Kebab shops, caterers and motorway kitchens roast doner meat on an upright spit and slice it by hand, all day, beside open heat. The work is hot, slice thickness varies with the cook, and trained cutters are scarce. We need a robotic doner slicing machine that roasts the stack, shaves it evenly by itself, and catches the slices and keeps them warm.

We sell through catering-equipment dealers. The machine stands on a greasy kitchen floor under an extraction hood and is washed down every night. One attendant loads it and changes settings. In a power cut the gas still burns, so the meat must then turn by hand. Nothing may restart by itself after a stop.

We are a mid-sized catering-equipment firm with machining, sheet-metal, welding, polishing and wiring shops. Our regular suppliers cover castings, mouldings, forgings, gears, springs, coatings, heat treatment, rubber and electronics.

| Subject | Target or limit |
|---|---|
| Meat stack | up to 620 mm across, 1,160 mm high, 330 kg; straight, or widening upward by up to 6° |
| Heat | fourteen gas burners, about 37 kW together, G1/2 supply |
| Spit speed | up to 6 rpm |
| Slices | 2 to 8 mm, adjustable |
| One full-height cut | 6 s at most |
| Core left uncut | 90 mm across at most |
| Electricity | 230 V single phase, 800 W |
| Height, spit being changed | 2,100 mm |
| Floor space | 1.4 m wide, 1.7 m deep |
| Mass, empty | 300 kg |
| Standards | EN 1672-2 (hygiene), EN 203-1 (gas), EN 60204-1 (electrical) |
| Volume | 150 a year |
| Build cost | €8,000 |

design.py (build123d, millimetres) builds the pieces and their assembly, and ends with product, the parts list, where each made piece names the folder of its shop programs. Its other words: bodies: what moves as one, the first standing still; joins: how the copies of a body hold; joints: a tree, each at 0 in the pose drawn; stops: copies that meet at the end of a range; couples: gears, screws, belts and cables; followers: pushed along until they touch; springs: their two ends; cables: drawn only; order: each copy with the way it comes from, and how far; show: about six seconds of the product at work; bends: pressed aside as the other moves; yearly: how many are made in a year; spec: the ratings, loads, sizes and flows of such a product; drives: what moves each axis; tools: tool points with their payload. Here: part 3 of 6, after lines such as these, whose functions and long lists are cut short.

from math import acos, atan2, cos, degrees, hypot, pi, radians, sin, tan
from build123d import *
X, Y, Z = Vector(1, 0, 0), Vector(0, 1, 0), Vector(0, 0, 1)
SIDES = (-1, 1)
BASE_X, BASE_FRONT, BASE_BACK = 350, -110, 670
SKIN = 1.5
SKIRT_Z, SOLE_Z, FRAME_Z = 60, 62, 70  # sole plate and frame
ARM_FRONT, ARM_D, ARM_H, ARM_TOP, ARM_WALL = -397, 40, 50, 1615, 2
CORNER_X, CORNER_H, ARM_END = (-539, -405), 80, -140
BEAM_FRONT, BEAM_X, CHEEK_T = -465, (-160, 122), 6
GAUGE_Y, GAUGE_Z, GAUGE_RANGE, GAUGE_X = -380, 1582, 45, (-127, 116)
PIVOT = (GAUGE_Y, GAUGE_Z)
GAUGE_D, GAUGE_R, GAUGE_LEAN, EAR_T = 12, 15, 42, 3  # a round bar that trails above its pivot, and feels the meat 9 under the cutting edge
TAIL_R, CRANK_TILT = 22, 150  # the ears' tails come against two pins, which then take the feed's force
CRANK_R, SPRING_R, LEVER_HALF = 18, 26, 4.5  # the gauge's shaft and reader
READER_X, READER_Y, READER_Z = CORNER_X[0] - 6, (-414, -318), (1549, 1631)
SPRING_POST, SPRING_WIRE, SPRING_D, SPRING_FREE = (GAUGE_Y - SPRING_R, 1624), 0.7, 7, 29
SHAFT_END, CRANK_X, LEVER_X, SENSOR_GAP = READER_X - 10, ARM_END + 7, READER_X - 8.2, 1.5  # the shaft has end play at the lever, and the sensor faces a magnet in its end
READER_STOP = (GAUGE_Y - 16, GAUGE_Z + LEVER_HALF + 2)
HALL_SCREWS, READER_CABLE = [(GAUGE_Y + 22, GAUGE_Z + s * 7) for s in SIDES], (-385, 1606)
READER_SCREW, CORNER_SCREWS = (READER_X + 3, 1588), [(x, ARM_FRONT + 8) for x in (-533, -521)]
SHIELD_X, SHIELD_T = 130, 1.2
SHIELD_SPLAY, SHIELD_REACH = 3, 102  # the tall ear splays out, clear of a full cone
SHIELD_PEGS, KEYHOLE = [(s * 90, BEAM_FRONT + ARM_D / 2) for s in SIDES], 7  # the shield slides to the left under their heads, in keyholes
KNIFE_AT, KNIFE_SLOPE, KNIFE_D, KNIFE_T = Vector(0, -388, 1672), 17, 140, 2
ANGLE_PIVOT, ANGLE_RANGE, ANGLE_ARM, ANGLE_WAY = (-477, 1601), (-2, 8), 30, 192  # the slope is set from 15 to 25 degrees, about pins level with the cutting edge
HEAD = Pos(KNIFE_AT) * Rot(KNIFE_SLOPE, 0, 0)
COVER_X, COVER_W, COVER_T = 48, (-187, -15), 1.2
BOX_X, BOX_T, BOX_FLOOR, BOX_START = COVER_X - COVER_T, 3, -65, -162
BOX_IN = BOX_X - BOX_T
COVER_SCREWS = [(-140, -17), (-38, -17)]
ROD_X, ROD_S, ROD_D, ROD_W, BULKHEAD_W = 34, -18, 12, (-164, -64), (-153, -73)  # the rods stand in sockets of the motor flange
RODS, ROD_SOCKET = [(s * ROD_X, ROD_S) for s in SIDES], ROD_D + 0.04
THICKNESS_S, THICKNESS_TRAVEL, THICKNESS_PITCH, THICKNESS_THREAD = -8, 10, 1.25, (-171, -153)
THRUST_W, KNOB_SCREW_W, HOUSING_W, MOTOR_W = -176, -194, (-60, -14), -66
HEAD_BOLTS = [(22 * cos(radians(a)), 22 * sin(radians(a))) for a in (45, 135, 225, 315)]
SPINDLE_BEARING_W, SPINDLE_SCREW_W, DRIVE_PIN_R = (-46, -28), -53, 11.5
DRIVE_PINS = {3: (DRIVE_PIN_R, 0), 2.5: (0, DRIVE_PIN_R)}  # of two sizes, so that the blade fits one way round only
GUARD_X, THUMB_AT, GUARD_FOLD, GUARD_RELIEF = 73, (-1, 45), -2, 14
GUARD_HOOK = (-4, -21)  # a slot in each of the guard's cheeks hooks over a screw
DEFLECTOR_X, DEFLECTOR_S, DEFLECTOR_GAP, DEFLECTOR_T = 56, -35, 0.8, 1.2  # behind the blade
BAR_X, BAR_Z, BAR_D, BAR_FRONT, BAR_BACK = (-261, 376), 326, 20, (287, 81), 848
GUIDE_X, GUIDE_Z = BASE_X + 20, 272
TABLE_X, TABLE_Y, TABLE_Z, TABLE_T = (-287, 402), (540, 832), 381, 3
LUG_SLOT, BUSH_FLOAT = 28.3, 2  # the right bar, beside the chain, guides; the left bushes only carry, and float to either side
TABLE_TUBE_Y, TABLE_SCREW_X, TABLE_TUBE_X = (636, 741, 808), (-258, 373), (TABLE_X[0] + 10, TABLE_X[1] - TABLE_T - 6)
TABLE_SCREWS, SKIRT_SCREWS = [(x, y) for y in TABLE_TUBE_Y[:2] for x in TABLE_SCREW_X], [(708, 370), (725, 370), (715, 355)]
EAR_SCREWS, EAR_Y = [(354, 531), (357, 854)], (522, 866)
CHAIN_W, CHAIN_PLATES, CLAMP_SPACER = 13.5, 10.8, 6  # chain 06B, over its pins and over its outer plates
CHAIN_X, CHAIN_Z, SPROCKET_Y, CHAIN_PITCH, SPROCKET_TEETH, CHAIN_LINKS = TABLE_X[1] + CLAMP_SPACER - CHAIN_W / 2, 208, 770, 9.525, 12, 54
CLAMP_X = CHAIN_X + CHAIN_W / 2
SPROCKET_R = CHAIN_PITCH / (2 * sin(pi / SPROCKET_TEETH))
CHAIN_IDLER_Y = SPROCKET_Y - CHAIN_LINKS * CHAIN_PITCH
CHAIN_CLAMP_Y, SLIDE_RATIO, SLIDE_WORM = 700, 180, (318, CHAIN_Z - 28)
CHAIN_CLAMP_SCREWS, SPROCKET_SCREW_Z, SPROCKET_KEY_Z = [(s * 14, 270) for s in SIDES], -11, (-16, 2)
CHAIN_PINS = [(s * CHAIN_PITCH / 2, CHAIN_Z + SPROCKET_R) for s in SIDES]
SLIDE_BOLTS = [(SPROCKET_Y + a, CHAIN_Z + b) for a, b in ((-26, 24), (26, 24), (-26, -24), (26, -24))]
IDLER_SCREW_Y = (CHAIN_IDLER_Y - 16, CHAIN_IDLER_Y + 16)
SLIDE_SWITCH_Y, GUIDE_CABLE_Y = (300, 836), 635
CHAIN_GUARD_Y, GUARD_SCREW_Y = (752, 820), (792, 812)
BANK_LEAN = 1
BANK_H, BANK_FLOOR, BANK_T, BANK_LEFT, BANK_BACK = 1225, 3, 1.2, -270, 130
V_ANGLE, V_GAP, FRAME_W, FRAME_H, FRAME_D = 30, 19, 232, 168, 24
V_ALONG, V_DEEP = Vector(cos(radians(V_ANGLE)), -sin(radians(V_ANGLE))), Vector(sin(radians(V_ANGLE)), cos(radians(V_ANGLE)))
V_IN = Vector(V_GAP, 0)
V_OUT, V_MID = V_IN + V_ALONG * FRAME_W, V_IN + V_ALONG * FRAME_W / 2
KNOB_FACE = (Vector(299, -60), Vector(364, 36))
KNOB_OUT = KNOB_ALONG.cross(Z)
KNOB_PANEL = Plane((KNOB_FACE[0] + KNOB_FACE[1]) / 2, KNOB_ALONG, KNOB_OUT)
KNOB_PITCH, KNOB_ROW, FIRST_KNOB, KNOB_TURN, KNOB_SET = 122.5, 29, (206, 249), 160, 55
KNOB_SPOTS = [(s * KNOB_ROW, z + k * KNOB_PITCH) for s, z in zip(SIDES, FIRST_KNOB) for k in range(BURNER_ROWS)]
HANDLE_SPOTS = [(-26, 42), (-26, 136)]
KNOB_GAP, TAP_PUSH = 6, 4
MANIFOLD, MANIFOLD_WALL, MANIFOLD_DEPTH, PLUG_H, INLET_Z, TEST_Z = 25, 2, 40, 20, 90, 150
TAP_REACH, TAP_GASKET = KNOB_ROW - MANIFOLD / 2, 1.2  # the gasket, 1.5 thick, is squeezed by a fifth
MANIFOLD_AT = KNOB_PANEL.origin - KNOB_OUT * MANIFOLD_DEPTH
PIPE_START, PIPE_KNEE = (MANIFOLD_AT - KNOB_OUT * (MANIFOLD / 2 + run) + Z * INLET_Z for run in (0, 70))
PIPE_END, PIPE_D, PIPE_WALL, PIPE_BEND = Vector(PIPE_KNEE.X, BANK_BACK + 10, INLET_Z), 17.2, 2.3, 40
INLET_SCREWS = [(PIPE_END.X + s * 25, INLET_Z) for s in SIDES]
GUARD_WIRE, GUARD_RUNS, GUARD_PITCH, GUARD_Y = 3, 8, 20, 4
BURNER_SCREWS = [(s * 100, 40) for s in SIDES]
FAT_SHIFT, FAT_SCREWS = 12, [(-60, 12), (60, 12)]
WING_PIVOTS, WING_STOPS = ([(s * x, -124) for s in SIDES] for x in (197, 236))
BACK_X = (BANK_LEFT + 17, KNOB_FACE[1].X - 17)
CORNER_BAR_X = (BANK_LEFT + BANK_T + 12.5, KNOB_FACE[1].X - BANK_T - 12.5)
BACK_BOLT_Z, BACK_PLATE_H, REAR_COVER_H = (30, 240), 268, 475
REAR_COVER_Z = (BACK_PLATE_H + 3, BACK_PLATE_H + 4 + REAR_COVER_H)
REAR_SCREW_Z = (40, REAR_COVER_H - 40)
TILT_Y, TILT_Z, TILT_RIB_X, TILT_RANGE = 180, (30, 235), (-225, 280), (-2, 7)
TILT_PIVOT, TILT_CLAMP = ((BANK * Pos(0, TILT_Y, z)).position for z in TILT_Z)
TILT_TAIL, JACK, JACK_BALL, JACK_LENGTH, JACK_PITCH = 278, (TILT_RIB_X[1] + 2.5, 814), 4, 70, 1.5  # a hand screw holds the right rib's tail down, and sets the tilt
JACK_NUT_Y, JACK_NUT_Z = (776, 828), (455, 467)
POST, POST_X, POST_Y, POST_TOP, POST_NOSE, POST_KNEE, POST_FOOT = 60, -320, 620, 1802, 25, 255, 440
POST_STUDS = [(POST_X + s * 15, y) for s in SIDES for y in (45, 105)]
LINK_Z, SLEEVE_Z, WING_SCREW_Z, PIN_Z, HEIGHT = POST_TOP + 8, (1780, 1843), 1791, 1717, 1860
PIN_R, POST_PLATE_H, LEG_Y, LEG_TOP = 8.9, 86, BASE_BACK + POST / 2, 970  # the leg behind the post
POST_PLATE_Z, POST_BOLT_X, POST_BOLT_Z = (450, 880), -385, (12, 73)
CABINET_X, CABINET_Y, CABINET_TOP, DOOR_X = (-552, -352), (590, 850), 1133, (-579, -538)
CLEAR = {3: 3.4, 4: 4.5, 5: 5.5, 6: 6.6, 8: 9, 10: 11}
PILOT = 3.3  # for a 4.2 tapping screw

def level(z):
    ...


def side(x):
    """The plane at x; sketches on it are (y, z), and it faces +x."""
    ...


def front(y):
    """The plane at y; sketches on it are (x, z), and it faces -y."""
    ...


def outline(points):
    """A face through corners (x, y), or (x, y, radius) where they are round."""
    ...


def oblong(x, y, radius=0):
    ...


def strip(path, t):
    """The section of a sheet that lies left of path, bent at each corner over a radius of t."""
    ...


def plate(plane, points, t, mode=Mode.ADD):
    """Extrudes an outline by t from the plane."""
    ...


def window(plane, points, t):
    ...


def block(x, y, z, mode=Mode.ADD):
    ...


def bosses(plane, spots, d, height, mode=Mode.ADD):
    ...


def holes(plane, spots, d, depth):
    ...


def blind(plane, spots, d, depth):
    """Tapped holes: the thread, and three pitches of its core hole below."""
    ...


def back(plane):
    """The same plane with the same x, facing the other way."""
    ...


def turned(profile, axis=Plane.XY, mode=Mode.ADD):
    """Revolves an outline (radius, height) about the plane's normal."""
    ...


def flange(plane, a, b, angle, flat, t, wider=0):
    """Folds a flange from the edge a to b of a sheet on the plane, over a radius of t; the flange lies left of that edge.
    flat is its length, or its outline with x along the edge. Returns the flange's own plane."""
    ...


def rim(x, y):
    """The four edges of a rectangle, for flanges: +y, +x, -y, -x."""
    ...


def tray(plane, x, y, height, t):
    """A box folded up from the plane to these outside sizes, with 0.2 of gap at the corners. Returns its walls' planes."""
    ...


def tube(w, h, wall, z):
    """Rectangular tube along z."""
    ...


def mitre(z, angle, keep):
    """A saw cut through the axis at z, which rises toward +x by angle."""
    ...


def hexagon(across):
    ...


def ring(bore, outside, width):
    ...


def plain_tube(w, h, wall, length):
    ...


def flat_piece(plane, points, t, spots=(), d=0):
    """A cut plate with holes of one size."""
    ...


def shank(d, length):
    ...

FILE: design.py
def make_reader_plate():
    face, (y0, y1) = side(READER_X), READER_Y
    with BuildPart() as part:
        plate(face, [(y0, READER_Z[0], 2), (ARM_FRONT - 2, READER_Z[0]), (ARM_FRONT, ARM_TOP - CORNER_H, 2), (ARM_FRONT + ARM_D, ARM_TOP - CORNER_H, 2), (ARM_FRONT + ARM_D + 2, READER_Z[0]),
                     (y1, READER_Z[0], 2), (y1, READER_Z[1], 2), (y0, READER_Z[1], 2)], 6)
        holes(face, [PIVOT], 10, 6)
        holes(face, [READER_STOP], 4, 6)
        holes(face, HALL_SCREWS + [SPRING_POST], 3, 6)
        holes(face, [READER_CABLE], 10, 6)
        blind(front(y1), [READER_SCREW], 3, 6)
        blind(back(front(y0)), [(READER_SCREW[0], -READER_SCREW[1])], 3, 6)
    return part.part


def make_reader_cover():
    t, outer = 1, READER_X - 18
    x, y = (READER_Y[0] + t, READER_Y[1] - t), (READER_Z[0] + t, READER_Z[1] - t)
    with BuildPart() as part:
        plate(side(outer), oblong(x, y), t)
        for k, (a, b) in enumerate(rim(x, y)):
            flange(side(outer), a, b, 90, 15.8 if k == 2 else 24, t, t - 0.2)
        for y in (READER_Y[0], READER_Y[1] + t):
            holes(front(y), [READER_SCREW], CLEAR[3], t)
    return part.part


def swung(x, angle):
    """A plane across the gauge's shaft, with its x at this angle from the rear upward."""
    return Plane((x, *PIVOT), (0, cos(radians(angle)), sin(radians(angle))), X)


def make_gauge_shaft():
    with BuildPart() as part:
        bosses(Plane.XY, [(0, 0)], 8, GAUGE_X[0] + 4 - SHAFT_END)
        holes(Plane.XY, [(0, 0)], 6.1, 2.5)
        for x, angle in ((LEVER_X, 0), (CRANK_X, CRANK_TILT)):
            holes(Plane((0, 0, x + 3 - SHAFT_END), Z, Y.rotate(Axis.Z, angle)).offset(-4), [(0, 0)], 2.5, 8)
    return part.part


def lever(length):
    half = LEVER_HALF
    with BuildPart() as part:
        plate(Plane.XY, [(-9, -9, 9), (7, -9), (13, -half), (length + half, -half, half), (length + half, half, half), (13, half), (7, 9), (-9, 9, 9)], 6)
        holes(Plane.XY, [(0, 0)], 8.02, 6)
        holes(Plane.XY, [(length, 0)], 4, 6)
        holes(front(9), [(0, 3)], 2.5, 18)
    return part.part


def make_gauge_crank():
    return lever(CRANK_R)


def make_reader_lever():
    return lever(SPRING_R)


SPRING_X, SPRING_Z = READER_X - 4, (GAUGE_Z + LEVER_HALF, SPRING_POST[1] - 2)


def shoulder_screw(shoulder, thread):
    with BuildPart() as part:
        turned(shank(3, thread) + [(2, 0), (2, shoulder), (3.5, shoulder), (3.5, shoulder + 2.5), (0, shoulder + 2.5)])
        window(level(shoulder + 1), hexagon(2), 2)
    return part.part


def make_gauge_spring():
    return ring(SPRING_D - 2 * SPRING_WIRE, SPRING_D, SPRING_Z[1] - SPRING_Z[0])


def make_hall_sensor():
    """It bridges the shaft's end, and reads the angle of the magnet's field to 0.1 degree, which is 0.03 at the meat."""
    face, foot = SHAFT_END - SENSOR_GAP, HALL_SCREWS[0][0]
    with BuildPart() as part:
        plate(level(GAUGE_Z - 12), [(READER_X, foot + 6), (READER_X, foot - 6), (face, foot - 6), (face, GAUGE_Y - 8), (face - 4, GAUGE_Y - 8), (face - 4, foot + 6)], 24)
        holes(side(face - 4), HALL_SCREWS, CLEAR[3], READER_X - face + 4)
        holes(side(face - 4), HALL_SCREWS, 6, READER_X - 12 - face + 4)
    return part.part


CRANK_PIN = (GAUGE_Y + CRANK_R * cos(radians(CRANK_TILT)), GAUGE_Z + CRANK_R * sin(radians(CRANK_TILT)))


def make_gauge():
    with BuildPart() as part:
        bosses(Plane.XY, [(0, 0)], GAUGE_D, GAUGE_X[1] - GAUGE_X[0] - 2 * EAR_T)
    return part.part


def gauge_ear(x, bore, *arms):
    half = GAUGE_D / 2
    bosses(side(x), [PIVOT], 18, EAR_T)
    for angle, length in ((GAUGE_LEAN, TAIL_R), *arms):
        plate(swung(x, angle), oblong((-half, length + half), (-half, half), half), EAR_T)
    holes(side(x), [PIVOT], bore, EAR_T)


def make_left_ear():
    with BuildPart() as part:
        gauge_ear(GAUGE_X[0], 8.1, (CRANK_TILT, CRANK_R))
        holes(side(GAUGE_X[0]), [CRANK_PIN], 4.1, EAR_T)
    return part.part


def make_right_ear():
    with BuildPart() as part:
        gauge_ear(GAUGE_X[1] - EAR_T, 6.1)
    return part.part


def make_plunger_body():
    with BuildPart() as part:
        turned([(4.03, -CHEEK_T), (6, -CHEEK_T), (6, 0), (10, 0), (10, 30), (9, 31), (4.03, 31), (4.03, 28), (7, 28), (7, 4), (4.03, 4)])
    return part.part


def make_plunger_pin():
    with BuildPart() as part:
        turned([(0, -CHEEK_T - 10), (2.5, -CHEEK_T - 10), (3, -CHEEK_T - 9), (3, -CHEEK_T - 5.9), (4, -CHEEK_T - 5.9), (4, 4), (6.9, 4), (6.9, 18), (4, 18), (4, 42), (0, 42)])
        with Locations((0, 0, 50)):
            Sphere(14)
    return part.part


def make_shield():
    t, face, top = SHIELD_T, front(BEAM_FRONT), ARM_TOP - SHIELD_T
    half, knee, gap, left = SHIELD_X - 2 * t, 1526, COVER_X + 2, -62
    with BuildPart() as part:
        plate(face, [(-half, knee), (half, knee), (half, top), (gap, top), (gap, 1567, 2), (84, 1567, 2), (84, 1560, 2), (52, 1560, 2), (52, 1548, 3), (left, 1548, 3), (left, top),
                     (-half, top)], t)
        for a, b in (((-half, top), (left, top)), ((gap, top), (half - 3, top))):
            flange(face, a, b, -90, 36, t)
        flange(face, (half, knee), (-half, knee), -22, [(0, 0), (2 * half, 0), (2 * half - 1, 64, 2), (1, 64, 2)], t)
        low, pin, reach = top - knee, top - GAUGE_Z, SHIELD_REACH
        ear = flange(face, (half, top), (half, knee), SHIELD_SPLAY - 90, [(0, 0), (low, 0), (low + 60, 23, 3), (low + 59, 71, 4), (low + 28, reach, 4), (pin + 15, reach, 2), (pin + 15, 72, 11),
                                                                           (pin - 11, 72, 11), (pin - 11, reach, 2), (-80, reach, 4), (-90, reach - 11), (-90, 60), (-14, 6, 5)], t)
        flange(ear, (-90, 60), (-90, reach - 11), -50, 14, t)
        flange(face, (-half, knee), (-half, 1558), -90, [(0, 0), (32, 0), (32, 100, 4), (-28, 100, 4), (-59, 70, 4), (-60, 24, 3)], t)
        for x, y in SHIELD_PEGS:
            window(level(ARM_TOP), oblong((x - KEYHOLE, x + 2.2), (y - 2.2, y + 2.2), 2.2), t)
            holes(level(ARM_TOP), [(x - KEYHOLE, y)], 7.6, t)
    return part.part


# ======== Knife head

BEAM_EDGES = [(HEAD.inverse() * Pos(0, y, z)).position for y, z in ((BEAM_FRONT - 4, ARM_TOP - ARM_H), (BEAM_FRONT - 4, ARM_TOP + 2.5), (BEAM_FRONT + ARM_D, ARM_TOP + 2.5))]
BOX_PIVOT = tuple((HEAD.inverse() * Pos(0, *ANGLE_PIVOT)).position)[1:]
ALONG_KNIFE = Plane((0, 0, 0), X, Y)

def make_head_box():
    t, floor, start, tail = BOX_T, BOX_FLOOR, BOX_START, THRUST_W - 6
    low, corner, rear = ((p.Y, p.Z) for p in BEAM_EDGES)
    meet = lambda s: corner[0] + (s - corner[1]) * (corner[0] - low[0]) / (corner[1] - low[1])
    root, half = floor + 2 * t, BOX_X - 2 * t
    end = meet(floor)
    wall = [(start, root), (end, root), (meet(root), root), corner, rear, (-24, -30, 3), (-24, -5, 3), (tail, -5, 3), (tail, -24, 3), (start, -24, 3)]
    with BuildPart() as part:
        plate(level(floor), oblong((-half, half), (start, end)), t)
        flange(level(floor), (-half, start), (-half, end), 90, [(p[0] - start, p[1] - root, *p[2:]) for p in wall if p[0] != end], t)
        flange(level(floor), (half, end), (half, start), 90, [(end - p[0], p[1] - root, *p[2:]) for p in wall if p[0] != end], t)
        for x in (-BOX_X, BOX_IN):
            holes(side(x), COVER_SCREWS, 3, t)
            holes(side(x), [BOX_PIVOT], 6.1, t)
        with BuildSketch(side(-BOX_X)):
            with BuildLine():
                play = degrees(0.2 / ANGLE_ARM)
                arc = CenterArc(BOX_PIVOT, ANGLE_ARM, ANGLE_WAY - KNIFE_SLOPE - ANGLE_RANGE[1] + play, ANGLE_RANGE[1] - ANGLE_RANGE[0] - 2 * play)
            SlotArc(arc, 6.4)
        extrude(amount=t, mode=Mode.SUBTRACT)
    return part.part


def make_head_box_end():
    return flat_piece(front(BOX_START + 2), oblong((-BOX_IN, BOX_IN), (BOX_FLOOR + BOX_T, -27), BOX_T), 2)


def make_thrust_plate():
    face = front(THRUST_W)
    with BuildPart() as part:
        plate(face, [(-BOX_IN, -27, 2), (BOX_IN, -27, 2), (BOX_IN, -5), (14, 6, 4), (-14, 6, 4), (-BOX_IN, -5)], 6)
        holes(face, [(0, THICKNESS_S)], 8.2, 6)
        holes(face, RODS, 11, 6)
    return part.part


def make_bulkhead():
    with BuildPart() as part:
        plate(front(6), [(-BOX_IN, -34), (BOX_IN, -34), (BOX_IN, -6), (-BOX_IN, -6)], 6)
        holes(front(6), [(0, 0)], 57, 6)
        holes(front(6), RODS, ROD_D + 2, 6)
    return part.part


def make_cradle_rod():
    length = ROD_W[1] - ROD_W[0]
    with BuildPart() as part:
        bosses(Plane.XY, [(0, 0)], ROD_D, length)
        blind(Plane.XY, [(0, 0)], 6, 14)
        blind(back(level(length)), [(0, 0)], 6, 14)
    return part.part


def make_yoke():
    face = front(ROD_W[0])
    with BuildPart() as part:
        plate(face, [(-42, ROD_S - 7, 4), (42, ROD_S - 7, 4), (42, ROD_S + 7, 4), (12, 2, 6), (-12, 2, 6), (-42, ROD_S + 7, 4)], 8)
        holes(face, RODS, CLEAR[6], 8)
        holes(face, [(0, THICKNESS_S)], 8, 8)
    return part.part


def make_motor_flange():
    face = front(HOUSING_W[0])
    with BuildPart() as part:
        plate(face, [(-43, -30, 5), (43, -30, 5), (43, -4, 5), (22, 28, 10), (-22, 28, 10), (-43, -4, 5)], 6)
        holes(face, [(0, 0)], 25.2, 6)
        holes(face, HEAD_BOLTS, CLEAR[4], 6)
        holes(face, RODS, CLEAR[6], 6)
        holes(front(ROD_W[1]), RODS, ROD_SOCKET, ROD_W[1] - MOTOR_W)
    return part.part


def make_thickness_screw():
    collar, clip, end = THRUST_W - 6.6, THRUST_W + 0.1, THICKNESS_THREAD[1]  # a wave washer under the collar keeps the setting
    with BuildPart() as part:
        turned([(0, -203), (3.5, -203), (4, -202.5), (4, collar - 2), (7, collar - 2), (7, collar), (4, collar),
                (4, clip), (3, clip), (3, clip + 0.8), (4, clip + 0.8),  # groove for a clip DIN 6799 6
                (4, -173.5), (3.1, -173.5), (3.1, THICKNESS_THREAD[0]), (4, THICKNESS_THREAD[0] + 1), (4, end - 1), (3.1, end), (0, end)])
    return part.part


def make_thickness_knob():
    with BuildPart() as part:
        turned([(4.05, -190), (7, -190), (7, -198), (10, -199), (10, -207), (9, -208), (0, -208), (0, -204), (4.05, -204)])
        holes(side(0), [(0, KNOB_SCREW_W)], 3, 8)
    return part.part


def make_knife_housing():
    start, end = HOUSING_W
    with BuildPart() as part:
        turned([(10, start - 2), (12, start - 2), (12.5, start - 1.5), (12.5, start), (27.5, start), (28, start + 0.5), (28, end - 0.5), (27.5, end), (16.5, end), (15.995, end - 0.5),
                (15.995, SPINDLE_BEARING_W[0]), (13, SPINDLE_BEARING_W[0]), (13, start + 3), (10, start + 3)])  # N7 for bearings 6002
        holes(level(start), HEAD_BOLTS, 5, end - start)
        holes(side(0), [(0, SPINDLE_SCREW_W)], 6, 28)
    return part.part


def make_bearing_spacer():
    return ring(27, 31.9, 9)


def make_spindle():
    with BuildPart() as part:
        turned([(4, -58), (7, -58), (7.505, -57.5), (7.505, -47.1), (7.15, -47.1), (7.15, -46), (7.505, -46), (7.505, -19),  # k5 for bearings 6002
                (9, -19), (9, -9), (15, -9), (15, -KNIFE_T), (7.97, -KNIFE_T), (7.97, -0.3), (0, -0.3), (0, -43), (3.9, -43), (3.9, -44), (4, -44)])
        blind(back(level(-0.3)), [(0, 0)], 8, 13)
        holes(side(-15), [(0, -5.5)], 3.5, 7)  # for a tommy bar, to change the blade
        holes(side(0), [(0, SPINDLE_SCREW_W)], 4, 8)
        for d, spot in DRIVE_PINS.items():
            holes(level(-9), [spot], d, 7)
    return part.part


KNIFE_BEVEL = 15


def make_knife():
    r = KNIFE_D / 2
    with BuildPart() as part:
        turned([(8.1, -KNIFE_T), (r - KNIFE_T / tan(radians(KNIFE_BEVEL)), -KNIFE_T), (r, 0), (8.1, 0)])
        for d, spot in DRIVE_PINS.items():
            holes(level(-KNIFE_T), [spot], d + 0.2, KNIFE_T)
    return part.part


def make_knife_screw():
    with BuildPart() as part:
        turned([(0, -11), (3.2, -11), (4, -10.2), (4, -2.8), (3.1, -2), (3.1, 0), (10, 0), (10, 3), (9.3, 3.7), (0, 3.7)])
        holes(Plane.XY, [(s * 7, 0) for s in SIDES], 3, 3.7)  # for a pin spanner
    return part.part


def make_knife_stator():
    with BuildPart() as part:
        turned([(4.03, -64), (12.5, -64), (12.5, MOTOR_W), (28, MOTOR_W), (28, -150), (26, -152), (0, -152), (0, -140), (14, -140), (14, -76), (4.03, -76)])
        holes(level(MOTOR_W - 8), HEAD_BOLTS, 4, 8)
    return part.part


def make_knife_rotor():
    with BuildPart() as part:
        turned([(0, -46), (4, -46), (4, -76.1), (13.7, -76.1), (13.7, -139.9), (0, -139.9)])
        block((3.5, 5), (-4, 4), (-60, -46), Mode.SUBTRACT)
    return part.part


def make_guard_plate():
    t, face = 2, front(HOUSING_W[1] + 2)
    with BuildPart() as part:
        plate(Plane.XY.offset(-45), strip([(-GUARD_X, 8), (-GUARD_X, HOUSING_W[1]), (GUARD_X, HOUSING_W[1]), (GUARD_X, 8)], t), 117)
        window(side(-GUARD_X), [(8, -15), (1, -45), (8, -45)], 2 * GUARD_X)
        window(face, oblong((-DEFLECTOR_X, DEFLECTOR_X), (-50, DEFLECTOR_S), 1), t)
        holes(face, [(0, 0)], 30.6, t)
        holes(face, HEAD_BOLTS, CLEAR[4], t)
        for x in (-GUARD_X, GUARD_X - t):
            holes(side(x), [THUMB_AT], 5.4, t)
            holes(side(x), [GUARD_HOOK], 3, t)
    return part.part


def make_deflector():
    """Its ramp shuts the slot behind the blade and peels the slice off; its roof turns the slice down, between the gauge and the beam."""
    t, ramp, roof = DEFLECTOR_T, radians(45), radians(15)
    ridge = Vector(HOUSING_W[1] + 1, DEFLECTOR_S - t * (2 - cos((ramp - roof) / 2) / cos((ramp + roof) / 2)))
    run = -KNIFE_T - DEFLECTOR_GAP - t * sin(ramp) - ridge.X
    with BuildPart() as part:
        plate(side(1 - DEFLECTOR_X), strip([ridge - Vector(cos(roof), sin(roof)) * 30, ridge, ridge + Vector(run, -run * tan(ramp))], t), 2 * (DEFLECTOR_X - 1))
    return part.part


def make_guard():
    """Its lower part is folded toward the blade, so that the edge reaches a cone that widens upward by 8 degrees"""
    t, face = 1.2, front(10.2)
    half, low, top = GUARD_X - t, -30, 73
    root, high = top - GUARD_FOLD, top - low
    cheek = [(0, 0), (root, 0), (high, 6, 1), (high, 18, 2), (20, 22, 6), (0, 22, 3)]
    with BuildPart() as part:
        plate(face, oblong((-half, half), (GUARD_FOLD, top)), t)
        flange(face, (-half, top), (half, top), 90, 28, t)
        flange(face, (half - 2, GUARD_FOLD), (2 - half, GUARD_FOLD), GUARD_RELIEF, GUARD_FOLD - low, t)
        flange(face, (half, top), (half, GUARD_FOLD), 90, cheek, t)
        flange(face, (-half, GUARD_FOLD), (-half, top), 90, [(root - p[0], *p[1:]) for p in cheek], t)
        for x in (-GUARD_X - t, GUARD_X):
            holes(side(x), [THUMB_AT], CLEAR[4], t)
            window(side(x), oblong((GUARD_HOOK[0] - 1.7, GUARD_HOOK[0] + 1.7), (low - 5, GUARD_HOOK[1] + 1.7), 1.7), t)
    return part.part


def make_thumb_screw():
    with BuildPart() as part:
        turned([(0, -7), (1.6, -7), (2, -6.6), (2, 0), (5, 0), (5, 4), (10, 5), (10, 10), (9, 11), (0, 11)])
    return part.part


COVER_SECTION = [(COVER_X, -24), (COVER_X, 20), (30, 40), (-30, 40), (-COVER_X, 20), (-COVER_X, -24)]


def make_motor_cover():
    with BuildPart() as part:
        plate(front(COVER_W[1]), strip(COVER_SECTION, COVER_T), COVER_W[1] - COVER_W[0] - COVER_T)
        for x in (-COVER_X, BOX_X):
            for w, s in COVER_SCREWS:
                window(side(x), oblong((w - 7, w + 1.7), (s - 1.7, s + 1.7), 1.7), COVER_T)
    return part.part


def make_cover_end():
    face = front(COVER_W[0] + COVER_T)
    with BuildPart() as part:
        plate(face, [(*p, 2 * COVER_T) for p in COVER_SECTION], COVER_T)
        holes(face, [(0, THICKNESS_S)], 9, COVER_T)
        holes(face, [(s * 18, THICKNESS_S - 2) for s in SIDES], 5, COVER_T)
    return part.part


# ======== Burner carriage


def make_guide_beam():
    """Along z from its front end, with x to the right and y down."""
    start = BAR_FRONT[1]
    with BuildPart() as part:
        tube(40, 40, 3, (0, BAR_BACK - start))
        holes(side(17), [(0, y - start) for y in SLIDE_SWITCH_Y], 12, 3)
        holes(side(17), [(0, y - start) for y in IDLER_SCREW_Y], 7, 3)
        holes(side(-20), [(0, GUIDE_CABLE_Y - start)], 17, 3)
        holes(front(20), [(8, y - start) for y in GUARD_SCREW_Y], 3, 3)
    return part.part


def make_beam_post():
    return plain_tube(40, 80, 2, GUIDE_Z - 20 - 76)


def make_rear_rail():
    return plain_tube(40, 40, 2, 2 * BASE_X)


def make_rear_leg():
    return plain_tube(40, 40, 2, GUIDE_Z - 20 - FRAME_Z)


def make_bar_lug():
    """About the bar's centre."""
    low = GUIDE_Z - 20 - BAR_Z
    return flat_piece(front(6), [(-26, low, 2), (14, low, 2), (20, -14, 10), (20, 20, 19.9), (-20, 20, 19.9), (-26, -14, 10)], 6, [(0, 0)], CLEAR[8])


def make_guide_post():
    with BuildPart() as part:
        block((-15, 15), (-6, 6), (FRAME_Z, BAR_Z + 16))
        holes(front(6), [(0, BAR_Z)], CLEAR[8], 12)
    return part.part


def guide_bar(length):
    with BuildPart() as part:
        bosses(Plane.XY, [(0, 0)], BAR_D, length)
        blind(Plane.XY, [(0, 0)], 8, 16)
        blind(back(level(length)), [(0, 0)], 8, 16)
    return part.part


def make_left_bar():
    return guide_bar(BAR_BACK - BAR_FRONT[0])


def make_right_bar():
    return guide_bar(BAR_BACK - BAR_FRONT[1])


def make_table():
    t, (x0, x1), (y0, y1) = TABLE_T, TABLE_X, TABLE_Y
    with BuildPart() as part:
        plate(front(y1), strip([(x1, 258), (x1, TABLE_Z), (x0, TABLE_Z), (x0, 340)], t), y1 - y0)
        for y, tip in zip(TABLE_Y, EAR_Y):
            plate(level(TABLE_Z - t), [(x1 - 2 * t, y), (x1 - 24, tip, 4), (342, tip, 4), (342, y)], t)
        window(level(TABLE_Z - t), oblong((-222, 318), (y0 - 20, 605), 15), t)
        window(side(x1 - t), oblong((576, 702), (299, 353), 3), t)
        window(side(x1 - t), oblong((743, 810), (301, 348), 3), t)
        holes(level(TABLE_Z - t), TABLE_SCREWS + EAR_SCREWS, CLEAR[6], t)
        holes(side(x1 - t), SKIRT_SCREWS, CLEAR[4], t)
        holes(side(x1 - t), [(CHAIN_CLAMP_Y + y, z) for y, z in CHAIN_CLAMP_SCREWS], 6.4, t)
    return part.part


def make_table_tube():
    start, end = TABLE_TUBE_X
    with BuildPart() as part:
        tube(30, 30, 3, (0, end - start))
        holes(front(15), [(0, x - start) for x in TABLE_SCREW_X], 9, 3)
    return part.part


def make_tube_lug():
    """It closes the middle tube, and stiffens the skirt over the chain's clamp."""
    rear, top = TABLE_TUBE_Y[1] + 15, TABLE_Z - 2 * TABLE_T
    return flat_piece(side(TABLE_TUBE_X[1]), [(702, top, 2), (702, 362, 4), (710, top - 27, 4), (rear, top - 27, 2), (rear, top, 2)], 6, SKIRT_SCREWS, 4)


def lug_tab(k):
    """It stands out from a right bush lug, under an ear of the table."""
    x = EAR_SCREWS[k][0]
    return flat_piece(level(TABLE_Z - TABLE_T - 6), oblong((x - 10, x + 16), sorted((TABLE_Y[k], EAR_Y[k])), 1), 6, [EAR_SCREWS[k]], 6)


def make_front_tab():
    return lug_tab(0)


def make_rear_tab():
    return lug_tab(1)


def lug_outline():
    top = TABLE_Z - TABLE_T - BAR_Z
    return [(-23, -24, 4), (23, -24, 4), (23, top, 3), (-23, top, 3)]


def make_bush_lug():
    return flat_piece(front(6), lug_outline(), 6, [(0, 0)], 28)


def make_floating_lug():
    """Its bush lies loose in a level slot, between flange and clip."""
    with BuildPart() as part:
        plate(front(6), lug_outline(), 6)
        with BuildSketch(front(6)):
            SlotOverall(LUG_SLOT + 2 * BUSH_FLOAT, LUG_SLOT)
        extrude(amount=6, mode=Mode.SUBTRACT)
    return part.part


def make_bush():
    r = BAR_D / 2 + 0.2
    with BuildPart() as part:
        turned([(r, -17), (13.5, -17), (14.04, -16), (14.04, -7.7), (13.3, -7.7), (13.3, -6.1), (14.04, -6.1),  # groove for a clip DIN 471 28
                (14.04, 0), (17, 0), (17, 2.5), (16.5, 3), (r + 0.5, 3), (r, 2.5)])
    return part.part


def make_chain_clamp():
    face, low = side(CLAMP_X), CHAIN_Z + SPROCKET_R - 7
    with BuildPart() as part:
        plate(face, [(-14, low, 3), (14, low, 3), (24, 258, 4), (24, 280, 4), (-24, 280, 4), (-24, 258, 4)], 3)
        holes(face, CHAIN_CLAMP_SCREWS, CLEAR[5], 3)
        holes(face, CHAIN_PINS, 3.3, 3)
    return part.part


def make_clamp_spacer():
    return flat_piece(side(TABLE_X[1]), oblong((-24, 24), (260, 280), 4), CLAMP_SPACER, CHAIN_CLAMP_SCREWS, CLEAR[5])


def make_chain_link():
    """The long pins of the connecting link and their clip; what lies in the chain is left off"""
    z = CHAIN_PINS[0][1]
    with BuildPart() as part:
        bosses(side(CLAMP_X), CHAIN_PINS, 3.28, 5)
        plate(side(CLAMP_X + 3), oblong((-9, 9), (z - 4, z + 4), 3.9), 1)
    return part.part


def make_chain():
    span, r = SPROCKET_Y - CHAIN_IDLER_Y, SPROCKET_R
    pins = [(k * CHAIN_PITCH, s * r) for k in range(3, CHAIN_LINKS - 2) for s in SIDES]
    with BuildPart() as part:
        with BuildSketch(side(-CHAIN_PLATES / 2)):
            add(outline(oblong((-r - 4.1, span + r + 4.1), (-r - 4.1, r + 4.1), r + 4.1)))
            add(outline(oblong((4.1 - r, span + r - 4.1), (4.1 - r, r - 4.1), r - 4.1)), mode=Mode.SUBTRACT)
            with Locations([(x + CHAIN_PITCH / 2, y + s * 5.4) for x, y in pins[::2] + pins[1::2] for s in SIDES]):
                Circle(2.6, mode=Mode.SUBTRACT)
        extrude(amount=CHAIN_PLATES)
        block((-2.9, 2.9), (-2 * r, span + 2 * r), (-2 * r, 2 * r), Mode.SUBTRACT)
        bosses(side(-2.9), pins, 6.35, 5.8)
        bosses(side(-CHAIN_W / 2), pins, 3.28, CHAIN_W)
    return part.part


def sprocket(bore):
    """06B, 12 teeth."""
    turned([(bore / 2, -4.2), (SPROCKET_R - 4.1, -4.2), (SPROCKET_R - 4.1, -2.65), (SPROCKET_R + 2.4, -2.65), (SPROCKET_R + 2.4, 2.65), (SPROCKET_R - 4.1, 2.65), (SPROCKET_R - 4.1, 4.2), (bore / 2, 4.2)])
    holes(level(-2.65), [((SPROCKET_R + 0.3) * cos(2 * pi * k / SPROCKET_TEETH), (SPROCKET_R + 0.3) * sin(2 * pi * k / SPROCKET_TEETH)) for k in range(SPROCKET_TEETH)], 7, 5.3)


def make_drive_sprocket():
    with BuildPart() as part:
        sprocket(12)
        turned(oblong((6, 12.5), (-18, -4.2)))
        block((0, 7.8), (-2, 2), (-18, 5), Mode.SUBTRACT)
        holes(side(7), [(0, SPROCKET_SCREW_Z)], 5, 6)
    return part.part


def make_idler_sprocket():
    with BuildPart() as part:
        sprocket(16)
    return part.part


def make_idler_race():
    foot = GUIDE_X + 23 - CHAIN_X
    with BuildPart() as part:
        turned([(4.1, foot), (9, foot), (9, -4.3), (7.97, -4.3), (7.97, 4.3), (9, 4.3), (9, 5.5), (4.1, 5.5)])
    return part.part


def make_idler_hanger():
    face = side(GUIDE_X + 20)
    with BuildPart() as part:
        plate(face, [(-14, CHAIN_Z - 14, 8), (14, CHAIN_Z - 14, 8), (28, 250, 6), (28, GUIDE_Z + 12, 4), (-28, GUIDE_Z + 12, 4), (-28, 250, 6)], 3)
        for y in IDLER_SCREW_Y:  # slots to tension the chain
            window(face, oblong((y - CHAIN_IDLER_Y - 7, y - CHAIN_IDLER_Y + 7), (GUIDE_Z - 2.75, GUIDE_Z + 2.75), 2.75), 3)
        holes(face, [(0, CHAIN_Z)], 8.4, 3)
    return part.part


def make_motor_hanger():
    face, y, z = side(BASE_X), SPROCKET_Y, CHAIN_Z
    with BuildPart() as part:
        plate(face, [(y - 36, z - 34, 5), (y + 36, z - 34, 5), (y + 36, z - 8), (y - 8, z - 8, 7.9), (y - 8, z + 8, 7.9), (y + 36, z + 8), (y + 36, GUIDE_Z - 20), (y - 36, GUIDE_Z - 20)], 6)
        holes(face, SLIDE_BOLTS, CLEAR[5], 6)
    return part.part


def make_slide_gear_case():
    with BuildPart() as part:
        plate(side(BASE_X - 64), oblong((SPROCKET_Y - 36, SPROCKET_Y + 36), (CHAIN_Z - 56, CHAIN_Z + 36), 10), 64)
        turned([(0, -48), (6.03, -48), (6.03, -40), (22, -40), (22, -24), (6.03, -24), (6.03, 0), (0, 0)], Plane((BASE_X, SPROCKET_Y, CHAIN_Z), Y, X), Mode.SUBTRACT)
        holes(front(SPROCKET_Y + 20), [SLIDE_WORM], 12.1, 56)
        holes(side(BASE_X - 10), SLIDE_BOLTS, 5, 10)
    return part.part


def make_slide_gear_wheel():
    with BuildPart() as part:
        turned([(0, -47.9), (6, -47.9), (6, -39.9), (21.5, -39.9), (21.5, -24.1), (6, -24.1), (6, CHAIN_X + 4 - BASE_X), (0, CHAIN_X + 4 - BASE_X)])
        block((-2, 2), (-7, -3.5), [CHAIN_X - BASE_X + z for z in SPROCKET_KEY_Z], Mode.SUBTRACT)
    return part.part


def make_slide_stator():
    with BuildPart() as part:
        turned([(6.03, 0), (28, 0), (28, 92), (20, 96), (20, 112), (0, 112), (0, 85), (18, 85), (18, 15), (6.03, 15)])
    return part.part


def make_slide_rotor():
    with BuildPart() as part:
        turned([(0, -55), (6, -55), (6, 15.1), (17.6, 15.1), (17.6, 84.9), (0, 84.9)])
    return part.part


def make_chain_guard():
    t, outer, ends = 3, side(CLAMP_X + 2), CHAIN_GUARD_Y
    top = GUIDE_Z - 20 - 2 * t
    with BuildPart() as part:
        plate(outer, oblong(ends, (160, top)), t)
        flange(outer, (ends[0], top), (ends[1], top), -90, 37, t)
        holes(level(top + t), [(GUIDE_X + 8, y) for y in GUARD_SCREW_Y], CLEAR[3], t)
    return part.part


def make_tilt_cheek():
    pivot, radius = (TILT_PIVOT.Y, TILT_PIVOT.Z), TILT_Z[1] - TILT_Z[0]
    with BuildPart() as part:
        plate(side(0), [(pivot[0] - 17, TABLE_Z), (JACK_NUT_Y[1], TABLE_Z), (JACK_NUT_Y[1], JACK_NUT_Z[0]), (JACK_NUT_Y[0], JACK_NUT_Z[0]), (JACK_NUT_Y[0], TILT_CLAMP.Z + 18, 10),
                        (pivot[0] - 13, TILT_CLAMP.Z + 18, 10)], 6)
        holes(side(0), [pivot], 8.2, 6)
        with BuildSketch(side(0)):
            with BuildLine():
                arc = CenterArc(pivot, radius, 90 - BANK_LEAN - TILT_RANGE[1] + 0.05, TILT_RANGE[1] - TILT_RANGE[0] - 0.1)
            SlotArc(arc, 8.4)
        extrude(amount=6, mode=Mode.SUBTRACT)
    return part.part


def make_jack_nut():
    return flat_piece(level(JACK_NUT_Z[0]), oblong((JACK[0] - 14, JACK[0] + 14), JACK_NUT_Y, 2), JACK_NUT_Z[1] - JACK_NUT_Z[0], [JACK], 10)


def make_tilt_jack():
    """Star knob screw M10, about the centre of its ball end."""
    r, top = JACK_BALL, JACK_LENGTH - JACK_BALL
    with BuildPart() as part:
        turned([(0, -r), (r, -r, r), (r, 3), (5, 4), (5, top), (11, top), (11, top + 14), (25, top + 18), (25, top + 32, 4), (0, top + 32)])
        holes(level(top + 14), [Vector(28, 0).rotate(Axis.Z, 60 * k) for k in range(6)], 16, 18)
    return part.part


# ======== Burner bank


def mirrored(p):
    return Vector(-p.X, p.Y)


def stack(s):
    """The middle of a stack's mouth, with x across it and y into the bank."""
    return Pos(s * V_MID.X, V_MID.Y) * Rot(0, 0, -s * V_ANGLE)


FAT_SHIELDS = [stack(s) * Pos(-s * FAT_SHIFT, 0, 0) for s in SIDES]
RIGHT_CHEEK = [V_OUT + V_DEEP * 28, V_OUT, Vector(KNOB_FACE[0].X, V_OUT.Y), *KNOB_FACE, Vector(KNOB_FACE[1].X, BANK_BACK), Vector(KNOB_FACE[1].X - 30, BANK_BACK)]
LEFT_CHEEK = [Vector(BANK_LEFT + 30, BANK_BACK), Vector(BANK_LEFT, BANK_BACK), Vector(BANK_LEFT, V_OUT.Y), mirrored(V_OUT), mirrored(V_OUT + V_DEEP * 28)]


def cheek_holes(x):
    holes(front(BANK_BACK), [(x, z) for z in BACK_BOLT_Z], CLEAR[6], BANK_T)
    holes(front(BANK_BACK), [(x, z + dz) for z in REAR_COVER_Z for dz in REAR_SCREW_Z], PILOT, BANK_T)


def make_right_cheek():
    with BuildPart() as part:
        plate(level(BANK_FLOOR), strip(RIGHT_CHEEK, BANK_T), BANK_H - BANK_FLOOR)
        holes(KNOB_PANEL.offset(-BANK_T), KNOB_SPOTS, 18, BANK_T)
        holes(KNOB_PANEL.offset(-BANK_T), HANDLE_SPOTS, CLEAR[6], BANK_T)
        holes(side(KNOB_FACE[1].X - BANK_T), [(58, 52)], 16, BANK_T)
        cheek_holes(BACK_X[1])
    return part.part


def make_left_cheek():
    with BuildPart() as part:
        plate(level(BANK_FLOOR), strip(LEFT_CHEEK, BANK_T), BANK_H - BANK_FLOOR)
        cheek_holes(BACK_X[0])
    return part.part


def make_centre_strip():
    with BuildPart() as part:
        plate(level(BANK_FLOOR), strip([mirrored(V_IN + V_DEEP * 28), mirrored(V_IN), V_IN, V_IN + V_DEEP * 28], BANK_T), BANK_H - BANK_FLOOR)
    return part.part


def bank_end(z, t, last, root):
    """The outline of the bank, with an ear for each wing's pins, which ends beyond the last of them."""
    x, y = WING_PIVOTS[1]
    ear = [V_IN + V_ALONG * 190, (x - 12, y - 11, 8), (last[0] + 12, y - 11, 8), root]
    other = [mirrored(p) if isinstance(p, Vector) else (-p[0], *p[1:]) for p in ear[::-1]]
    plate(level(z), [V_IN, *ear, *[(p.X, p.Y, 2) for p in RIGHT_CHEEK[2:6] + LEFT_CHEEK[1:3]], *other, mirrored(V_IN)], t)
    holes(level(z), [MANIFOLD_AT], CLEAR[6], t)


def make_bank_floor():
    with BuildPart() as part:
        bank_end(0, BANK_FLOOR, WING_PIVOTS[1], V_OUT)
        holes(Plane.XY, WING_PIVOTS, 6.2, BANK_FLOOR)
        holes(Plane.XY, [(at * Pos(p)).position for at in FAT_SHIELDS for p in FAT_SCREWS], 3, BANK_FLOOR)
        window(Plane.XY, [(-200, 0, 15), (0, 70, 15), (200, 0, 15), (230, 100, 15), (-220, 100, 15)], BANK_FLOOR)  # air inlet
    return part.part


def make_bank_top():
    with BuildPart() as part:
        bank_end(BANK_H, SKIN, WING_STOPS[1], Vector(WING_STOPS[1][0] + 24, V_OUT.Y))
        holes(level(BANK_H), WING_PIVOTS + WING_STOPS, 5.1, SKIN)
    return part.part


def make_wing_post():
    with BuildPart() as part:
        turned([(0, -BANK_FLOOR), (3, -BANK_FLOOR), (3, 0), (6, 0), (6, 34), (8, 35), (8, 41), (7, 42), (0, 42)])
    return part.part


def make_wing_pin():
    with BuildPart() as part:
        turned([(0, -10), (2, -10), (2.5, -9.5), (2.5, 0), (4, 0), (4, 5), (3, 6), (0, 6)])
    return part.part


def make_burner_frame():
    """Its mouth lies at y = 0."""
    with BuildPart() as part:
        tray(front(FRAME_D), (-FRAME_W / 2, FRAME_W / 2), (-FRAME_H / 2, FRAME_H / 2), FRAME_D, 1)
        window(front(FRAME_D), oblong((-91, 91), (-70, 58), 3), 1)
        holes(front(FRAME_D), BURNER_SCREWS, CLEAR[4], 1)
        holes(side(-FRAME_W / 2), [(GUARD_Y, (k - (GUARD_RUNS - 1) / 2) * GUARD_PITCH) for k in range(GUARD_RUNS)], GUARD_WIRE, FRAME_W)
    return part.part


GUARD_HALF, GUARD_BEND = FRAME_W / 2 - 1 - GUARD_WIRE / 2, 4.5


def make_wire_guard():
    top = (GUARD_RUNS - 1) * GUARD_PITCH / 2
    corners = [(s * (-1) ** k * GUARD_HALF, top - k * GUARD_PITCH) for k in range(GUARD_RUNS) for s in SIDES]
    with BuildPart() as part:
        with BuildLine() as path:
            FilletPolyline(corners, radius=GUARD_BEND)
        with BuildSketch(Plane(corners[0], Y, X)):
            Circle(GUARD_WIRE / 2)
        sweep(path=path.line)
    return part.part


def make_burner():
    """Its face lies at y = 0; the venturi, with the injector, is on its back."""
    with BuildPart() as part:
        plate(front(42), oblong((-107, 107), (-78, 66), 8), 42)
        block((-90, 90), (0, 10), (-69, 57), Mode.SUBTRACT)
        block((-86, 86), (10, 41), (-66, 54), Mode.SUBTRACT)
        bosses(front(52), [(0, 0)], 24, 10)
        holes(front(52), [(0, 0)], 8, 12)
        holes(front(10), BURNER_SCREWS, 4, 10)
    return part.part


def make_plaque():
    with BuildPart() as part:
        block((-90, 90), (0, 10), (-69, 57))
        with BuildSketch(front(1.2)):
            with Locations((0, -6)):
                with GridLocations(10, 1, 17, 1):
                    Rectangle(1.6, 126)
        extrude(amount=1.2, mode=Mode.SUBTRACT)
    return part.part


def make_fat_shield():
    with BuildPart() as part:
        plate(side(-92), strip([(-26, 70), (-12, 44), (-12, -1), (22, -1)], 1), 184)
        holes(level(-1), FAT_SCREWS, CLEAR[3], 1)
    return part.part


def make_manifold():
    """x runs along the knob face, y into the bank. Its holes are drilled in line, and its flats keep the taps square to the panel."""
    half, wall = MANIFOLD / 2, MANIFOLD_WALL
    with BuildPart() as part:
        tube(MANIFOLD, MANIFOLD, wall, (BANK_FLOOR + PLUG_H, BANK_H - PLUG_H))
        holes(side(-half), [(0, z) for u, z in KNOB_SPOTS if u < 0], 8.2, wall)
        holes(side(half - wall), [(0, z) for u, z in KNOB_SPOTS if u > 0], 8.2, wall)
        holes(front(half), [(0, INLET_Z)], 12.5, wall)
        holes(front(half), [(0, TEST_Z)], 3, wall)
    return part.part


def make_gas_pipe():
    """3/8 inch; it brings the inlet out square through the back plate."""
    with BuildPart() as part:
        with BuildLine() as path:
            FilletPolyline([PIPE_START, PIPE_KNEE, PIPE_END], radius=PIPE_BEND)
        with BuildSketch(Plane(PIPE_START, Z, -KNOB_OUT)):
            Circle(PIPE_D / 2)
            Circle(PIPE_D / 2 - PIPE_WALL, mode=Mode.SUBTRACT)
        sweep(path=path.line)
    return part.part


def make_inlet_plate():
    """Welded on the pipe and screwed to the back plate, it takes the hose's pull and the fitter's spanner."""
    face = front(BANK_BACK)
    with BuildPart() as part:
        plate(face, oblong((PIPE_END.X - 34, PIPE_END.X + 34), (INLET_Z - 18, INLET_Z + 18), 6), 6)
        holes(face, [(PIPE_END.X, INLET_Z)], PIPE_D + 0.3, 6)
        holes(face, INLET_SCREWS, 6, 6)
    return part.part


def make_test_nipple():
    with BuildPart() as part:
        turned([(1.5, 0), (6, 0), (6, 6), (4, 6), (4, 16), (4.5, 16), (3.8, 24), (0, 24), (0, 12), (1.5, 12)])
    return part.part


def make_manifold_plug():
    with BuildPart() as part:
        block((-MANIFOLD / 2, MANIFOLD / 2), (-MANIFOLD / 2, MANIFOLD / 2), (0, PLUG_H))
        blind(Plane.XY, [(0, 0)], 6, 11)
    return part.part


def make_gas_inlet():
    with BuildPart() as part:
        turned([(0, 0), (PIPE_D / 2, 0), (PIPE_D / 2, 4), (9, 12), (9, 14), (10.475, 15), (10.475, 29.5), (9, 31), (0, 31)])
        plate(level(4), hexagon(24), 8)
        holes(Plane.XY, [(0, 0)], 12, 31)
    return part.part

def make_tap():
    """About its spindle at the knob face. Its spigot points to -x into the manifold."""
    seat, jaw, rear, port = TAP_GASKET - TAP_REACH, -TAP_REACH - MANIFOLD - 4.5, -MANIFOLD_DEPTH - MANIFOLD / 2 - 0.1, [(0, -MANIFOLD_DEPTH)]
    with BuildPart() as part:
        plate(level(-58), oblong((-12, 12), (-13, 13), 4), 38)
        turned([(0, -66), (7, -66), (7, -54), (9, -20), (9, -8), (0, -8)])
        bosses(side(seat), port, 16, -seat)
        bosses(side(-TAP_REACH - 3), port, 8, 5)
        plate(front(8), [(-10, rear), (jaw, rear, 1), (jaw, -33), (jaw - 6, -33), (jaw - 6, rear - 7, 5), (-10, rear - 7)], 16)
        holes(side(jaw - 6), port, 5, 6)
        bosses(front(26), port, 14, 26)  # flame-failure valve
        turned([(0, -48 - TAP_PUSH), (6.03, -48 - TAP_PUSH), (6.03, -24), (4.03, -24), (4.03, -8), (0, -8)], mode=Mode.SUBTRACT)
        holes(side(-TAP_REACH - 3), port, 5.5, TAP_REACH + 3)
        holes(level(-66), [(0, 0)], 6, 18)
    return part.part


def make_tap_spindle():
    with BuildPart() as part:
        turned([(0, -47.9), (6, -47.9), (6, -24.1), (4, -24.1), (4, KNOB_GAP + 14), (0, KNOB_GAP + 14)])
        block((2.5, 5), (-5, 5), (KNOB_GAP, KNOB_GAP + 14), Mode.SUBTRACT)
        holes(level(-48), [(0, 0)], 6, 11)
        holes(Plane((0, 0, -MANIFOLD_DEPTH), Z, X.rotate(Axis.Z, KNOB_SET)).offset(-6), [(0, 0)], 4, 12)
    return part.part


def make_knob():
    with BuildPart() as part:
        turned([(0, 0), (27, 0), (27, 6, 2), (0, 8)], level(KNOB_GAP))
        plate(level(KNOB_GAP + 4), [(-6, -21, 4), (6, -21, 4), (6, 18), (0, 29, 1), (-6, 18)], 15)
        window(level(KNOB_GAP), [(-3.98, -3.98, 3.97), (2.48, -3.98), (2.48, 3.98), (-3.98, 3.98, 3.97)], 14)  # tight on the 8 x 6.5 spindle
    return part.part


def make_handle():
    (u, low), (_, high) = HANDLE_SPOTS
    with BuildPart() as part:
        plate(side(u - 9), [(low - 8, 0), (low + 8, 0), (low + 8, 26, 5), (high - 22, 26, 8), (high - 8, 8), (high - 8, 0), (high + 9, 0), (high + 9, 12, 6), (high - 14, 40, 10), (low - 8, 40, 8)], 18)
        holes(Plane.XY, HANDLE_SPOTS, 6, 10)
    return part.part


def make_corner_bar():
    """It stands in a rear corner of the bank, and takes the back plate's screws."""
    with BuildPart() as part:
        plate(level(BANK_FLOOR), oblong((-12.5, 12.5), (-4, 4), 1.5), BACK_PLATE_H - BANK_FLOOR)
        holes(front(4), [(BACK_X[1] - CORNER_BAR_X[1], z) for z in BACK_BOLT_Z], 6, 8)
    return part.part


def make_back_plate():
    face = front(BANK_BACK + 4)
    with BuildPart() as part:
        plate(face, oblong((BANK_LEFT + 2, KNOB_FACE[1].X - 2), (BANK_FLOOR, BACK_PLATE_H), 4), 4)
        for x in ((-90, 170), (-190, -120)):  # air
            window(face, oblong(x, (55, 215), 15), 4)
        holes(face, [(PIPE_END.X, INLET_Z)], 32, 4)
        holes(face, INLET_SCREWS, CLEAR[6], 4)
        holes(face, [(x, z) for x in BACK_X for z in BACK_BOLT_Z], CLEAR[6], 4)
    return part.part


def make_tilt_rib():
    rear, tail = TILT_Y + 16, TILT_Z[0] + 8
    return flat_piece(side(0), [(BANK_BACK + 4, 10), (TILT_TAIL, 14, 6), (TILT_TAIL, tail, 3), (rear, tail, 10), (rear, 255, 10), (BANK_BACK + 4, 255)], 8, [(TILT_Y, z) for z in TILT_Z], 8)


def make_rear_cover():
    face = front(BANK_BACK + 1)
    with BuildPart() as part:
        plate(face, oblong((BANK_LEFT + 2, KNOB_FACE[1].X - 2), (0, REAR_COVER_H), 3), 1)
        with BuildSketch(face):
            with Locations((sum(BACK_X) / 2, REAR_COVER_H - 90)):
                with GridLocations(125, 24, 4, 4):
                    SlotOverall(95, 8)
        extrude(amount=1, mode=Mode.SUBTRACT)
        holes(face, [(x, z) for x in BACK_X for z in REAR_SCREW_Z], CLEAR[4], 1)
    return part.part


# ======== Top post; its tubes lie along z, with x to the outside of the crank

POST_ELBOW = Vector(POST_X, POST_KNEE - POST / 2 * tan(pi / 8), POST_TOP - POST / 2)
POST_RUN = POST_Y - POST_ELBOW.Y
POST_HEEL = POST_ELBOW + Vector(0, POST_RUN, -POST_RUN)
NOSE_SLOPE = 20
NOSE_Y = POST_NOSE + POST / 2 * tan(radians(NOSE_SLOPE))


def post_tube(length, start, end):
    with BuildPart() as part:
        tube(POST, POST, 2, (-30, length + 30))
        mitre(0, start, Keep.TOP)
        mitre(length, end, Keep.BOTTOM)
    return part.part


def make_post_upright():
    return post_tube(POST_HEEL.Z - POST_FOOT, 0, 22.5)


def make_post_crank():
    return post_tube(POST_RUN / sin(pi / 4), -22.5, 22.5)


def make_post_arm():
    return post_tube(POST_ELBOW.Y - NOSE_Y, -22.5, NOSE_SLOPE)


def make_post_cap():
    half = POST / 2 / cos(radians(NOSE_SLOPE)) - 0.8
    return flat_piece(Plane.XY, oblong((-POST / 2, POST / 2), (-half, half), 2), 2)


def make_post_pad():
    return flat_piece(level(POST_TOP), oblong((POST_X - 28, POST_X + 28), (POST_NOSE + 2, 125), 3), LINK_Z - POST_TOP, POST_STUDS, 8)


def make_post_plate():
    return flat_piece(front(CABINET_Y[0]), oblong((-398, POST_X + 20), (0, POST_PLATE_H), 3), 3, [(POST_BOLT_X, z) for z in POST_BOLT_Z], CLEAR[6])


def make_post_leg():
    return plain_tube(POST, POST, 2, LEG_TOP - FRAME_Z)


def make_leg_cap():
    return flat_piece(Plane.XY, oblong((-POST / 2, POST / 2), (-POST / 2, POST / 2), 2), 2)


def make_post_spacer():
    return plain_tube(POST, LEG_Y - POST_Y - POST, 2, POST_PLATE_H)


def make_link():
    with BuildPart() as part:
        plate(level(LINK_Z), [(POST_X - 33, 20, 5), (POST_X + 40, 20, 20), (-30, -20, 30), (40, -20, 12), (40, 20, 12), (-20, 20, 30), (POST_X + 120, 85, 60), (POST_X + 33, 125, 20), (POST_X - 33, 125, 5)], 8)
        holes(level(LINK_Z), POST_STUDS, CLEAR[10], 8)
        holes(level(LINK_Z), [(0, 0)], 28.3, 8)
    return part.part


def make_sleeve():
    low, high = SLEEVE_Z
    with BuildPart() as part:
        turned([(9.5, low), (14, low), (15, low + 1), (15, LINK_Z), (14, LINK_Z), (14, high - 1), (13, high), (9.5, high), (9, high - 0.5), (9, low + 0.5)])
        holes(side(0), [(0, WING_SCREW_Z)], 6, 15)
    return part.part


def make_centring_pin():
    """Hardened, so that the spit's tip doesn't gall in it."""
    with BuildPart() as part:
        turned([(5, PIN_Z), (8, PIN_Z), (PIN_R, PIN_Z + 1), (PIN_R, SLEEVE_Z[1]), (11, SLEEVE_Z[1]), (16, HEIGHT - 2), (15, HEIGHT), (0, HEIGHT), (0, PIN_Z + 20), (4.15, PIN_Z + 20), (4.15, PIN_Z + 1)])
    return part.part
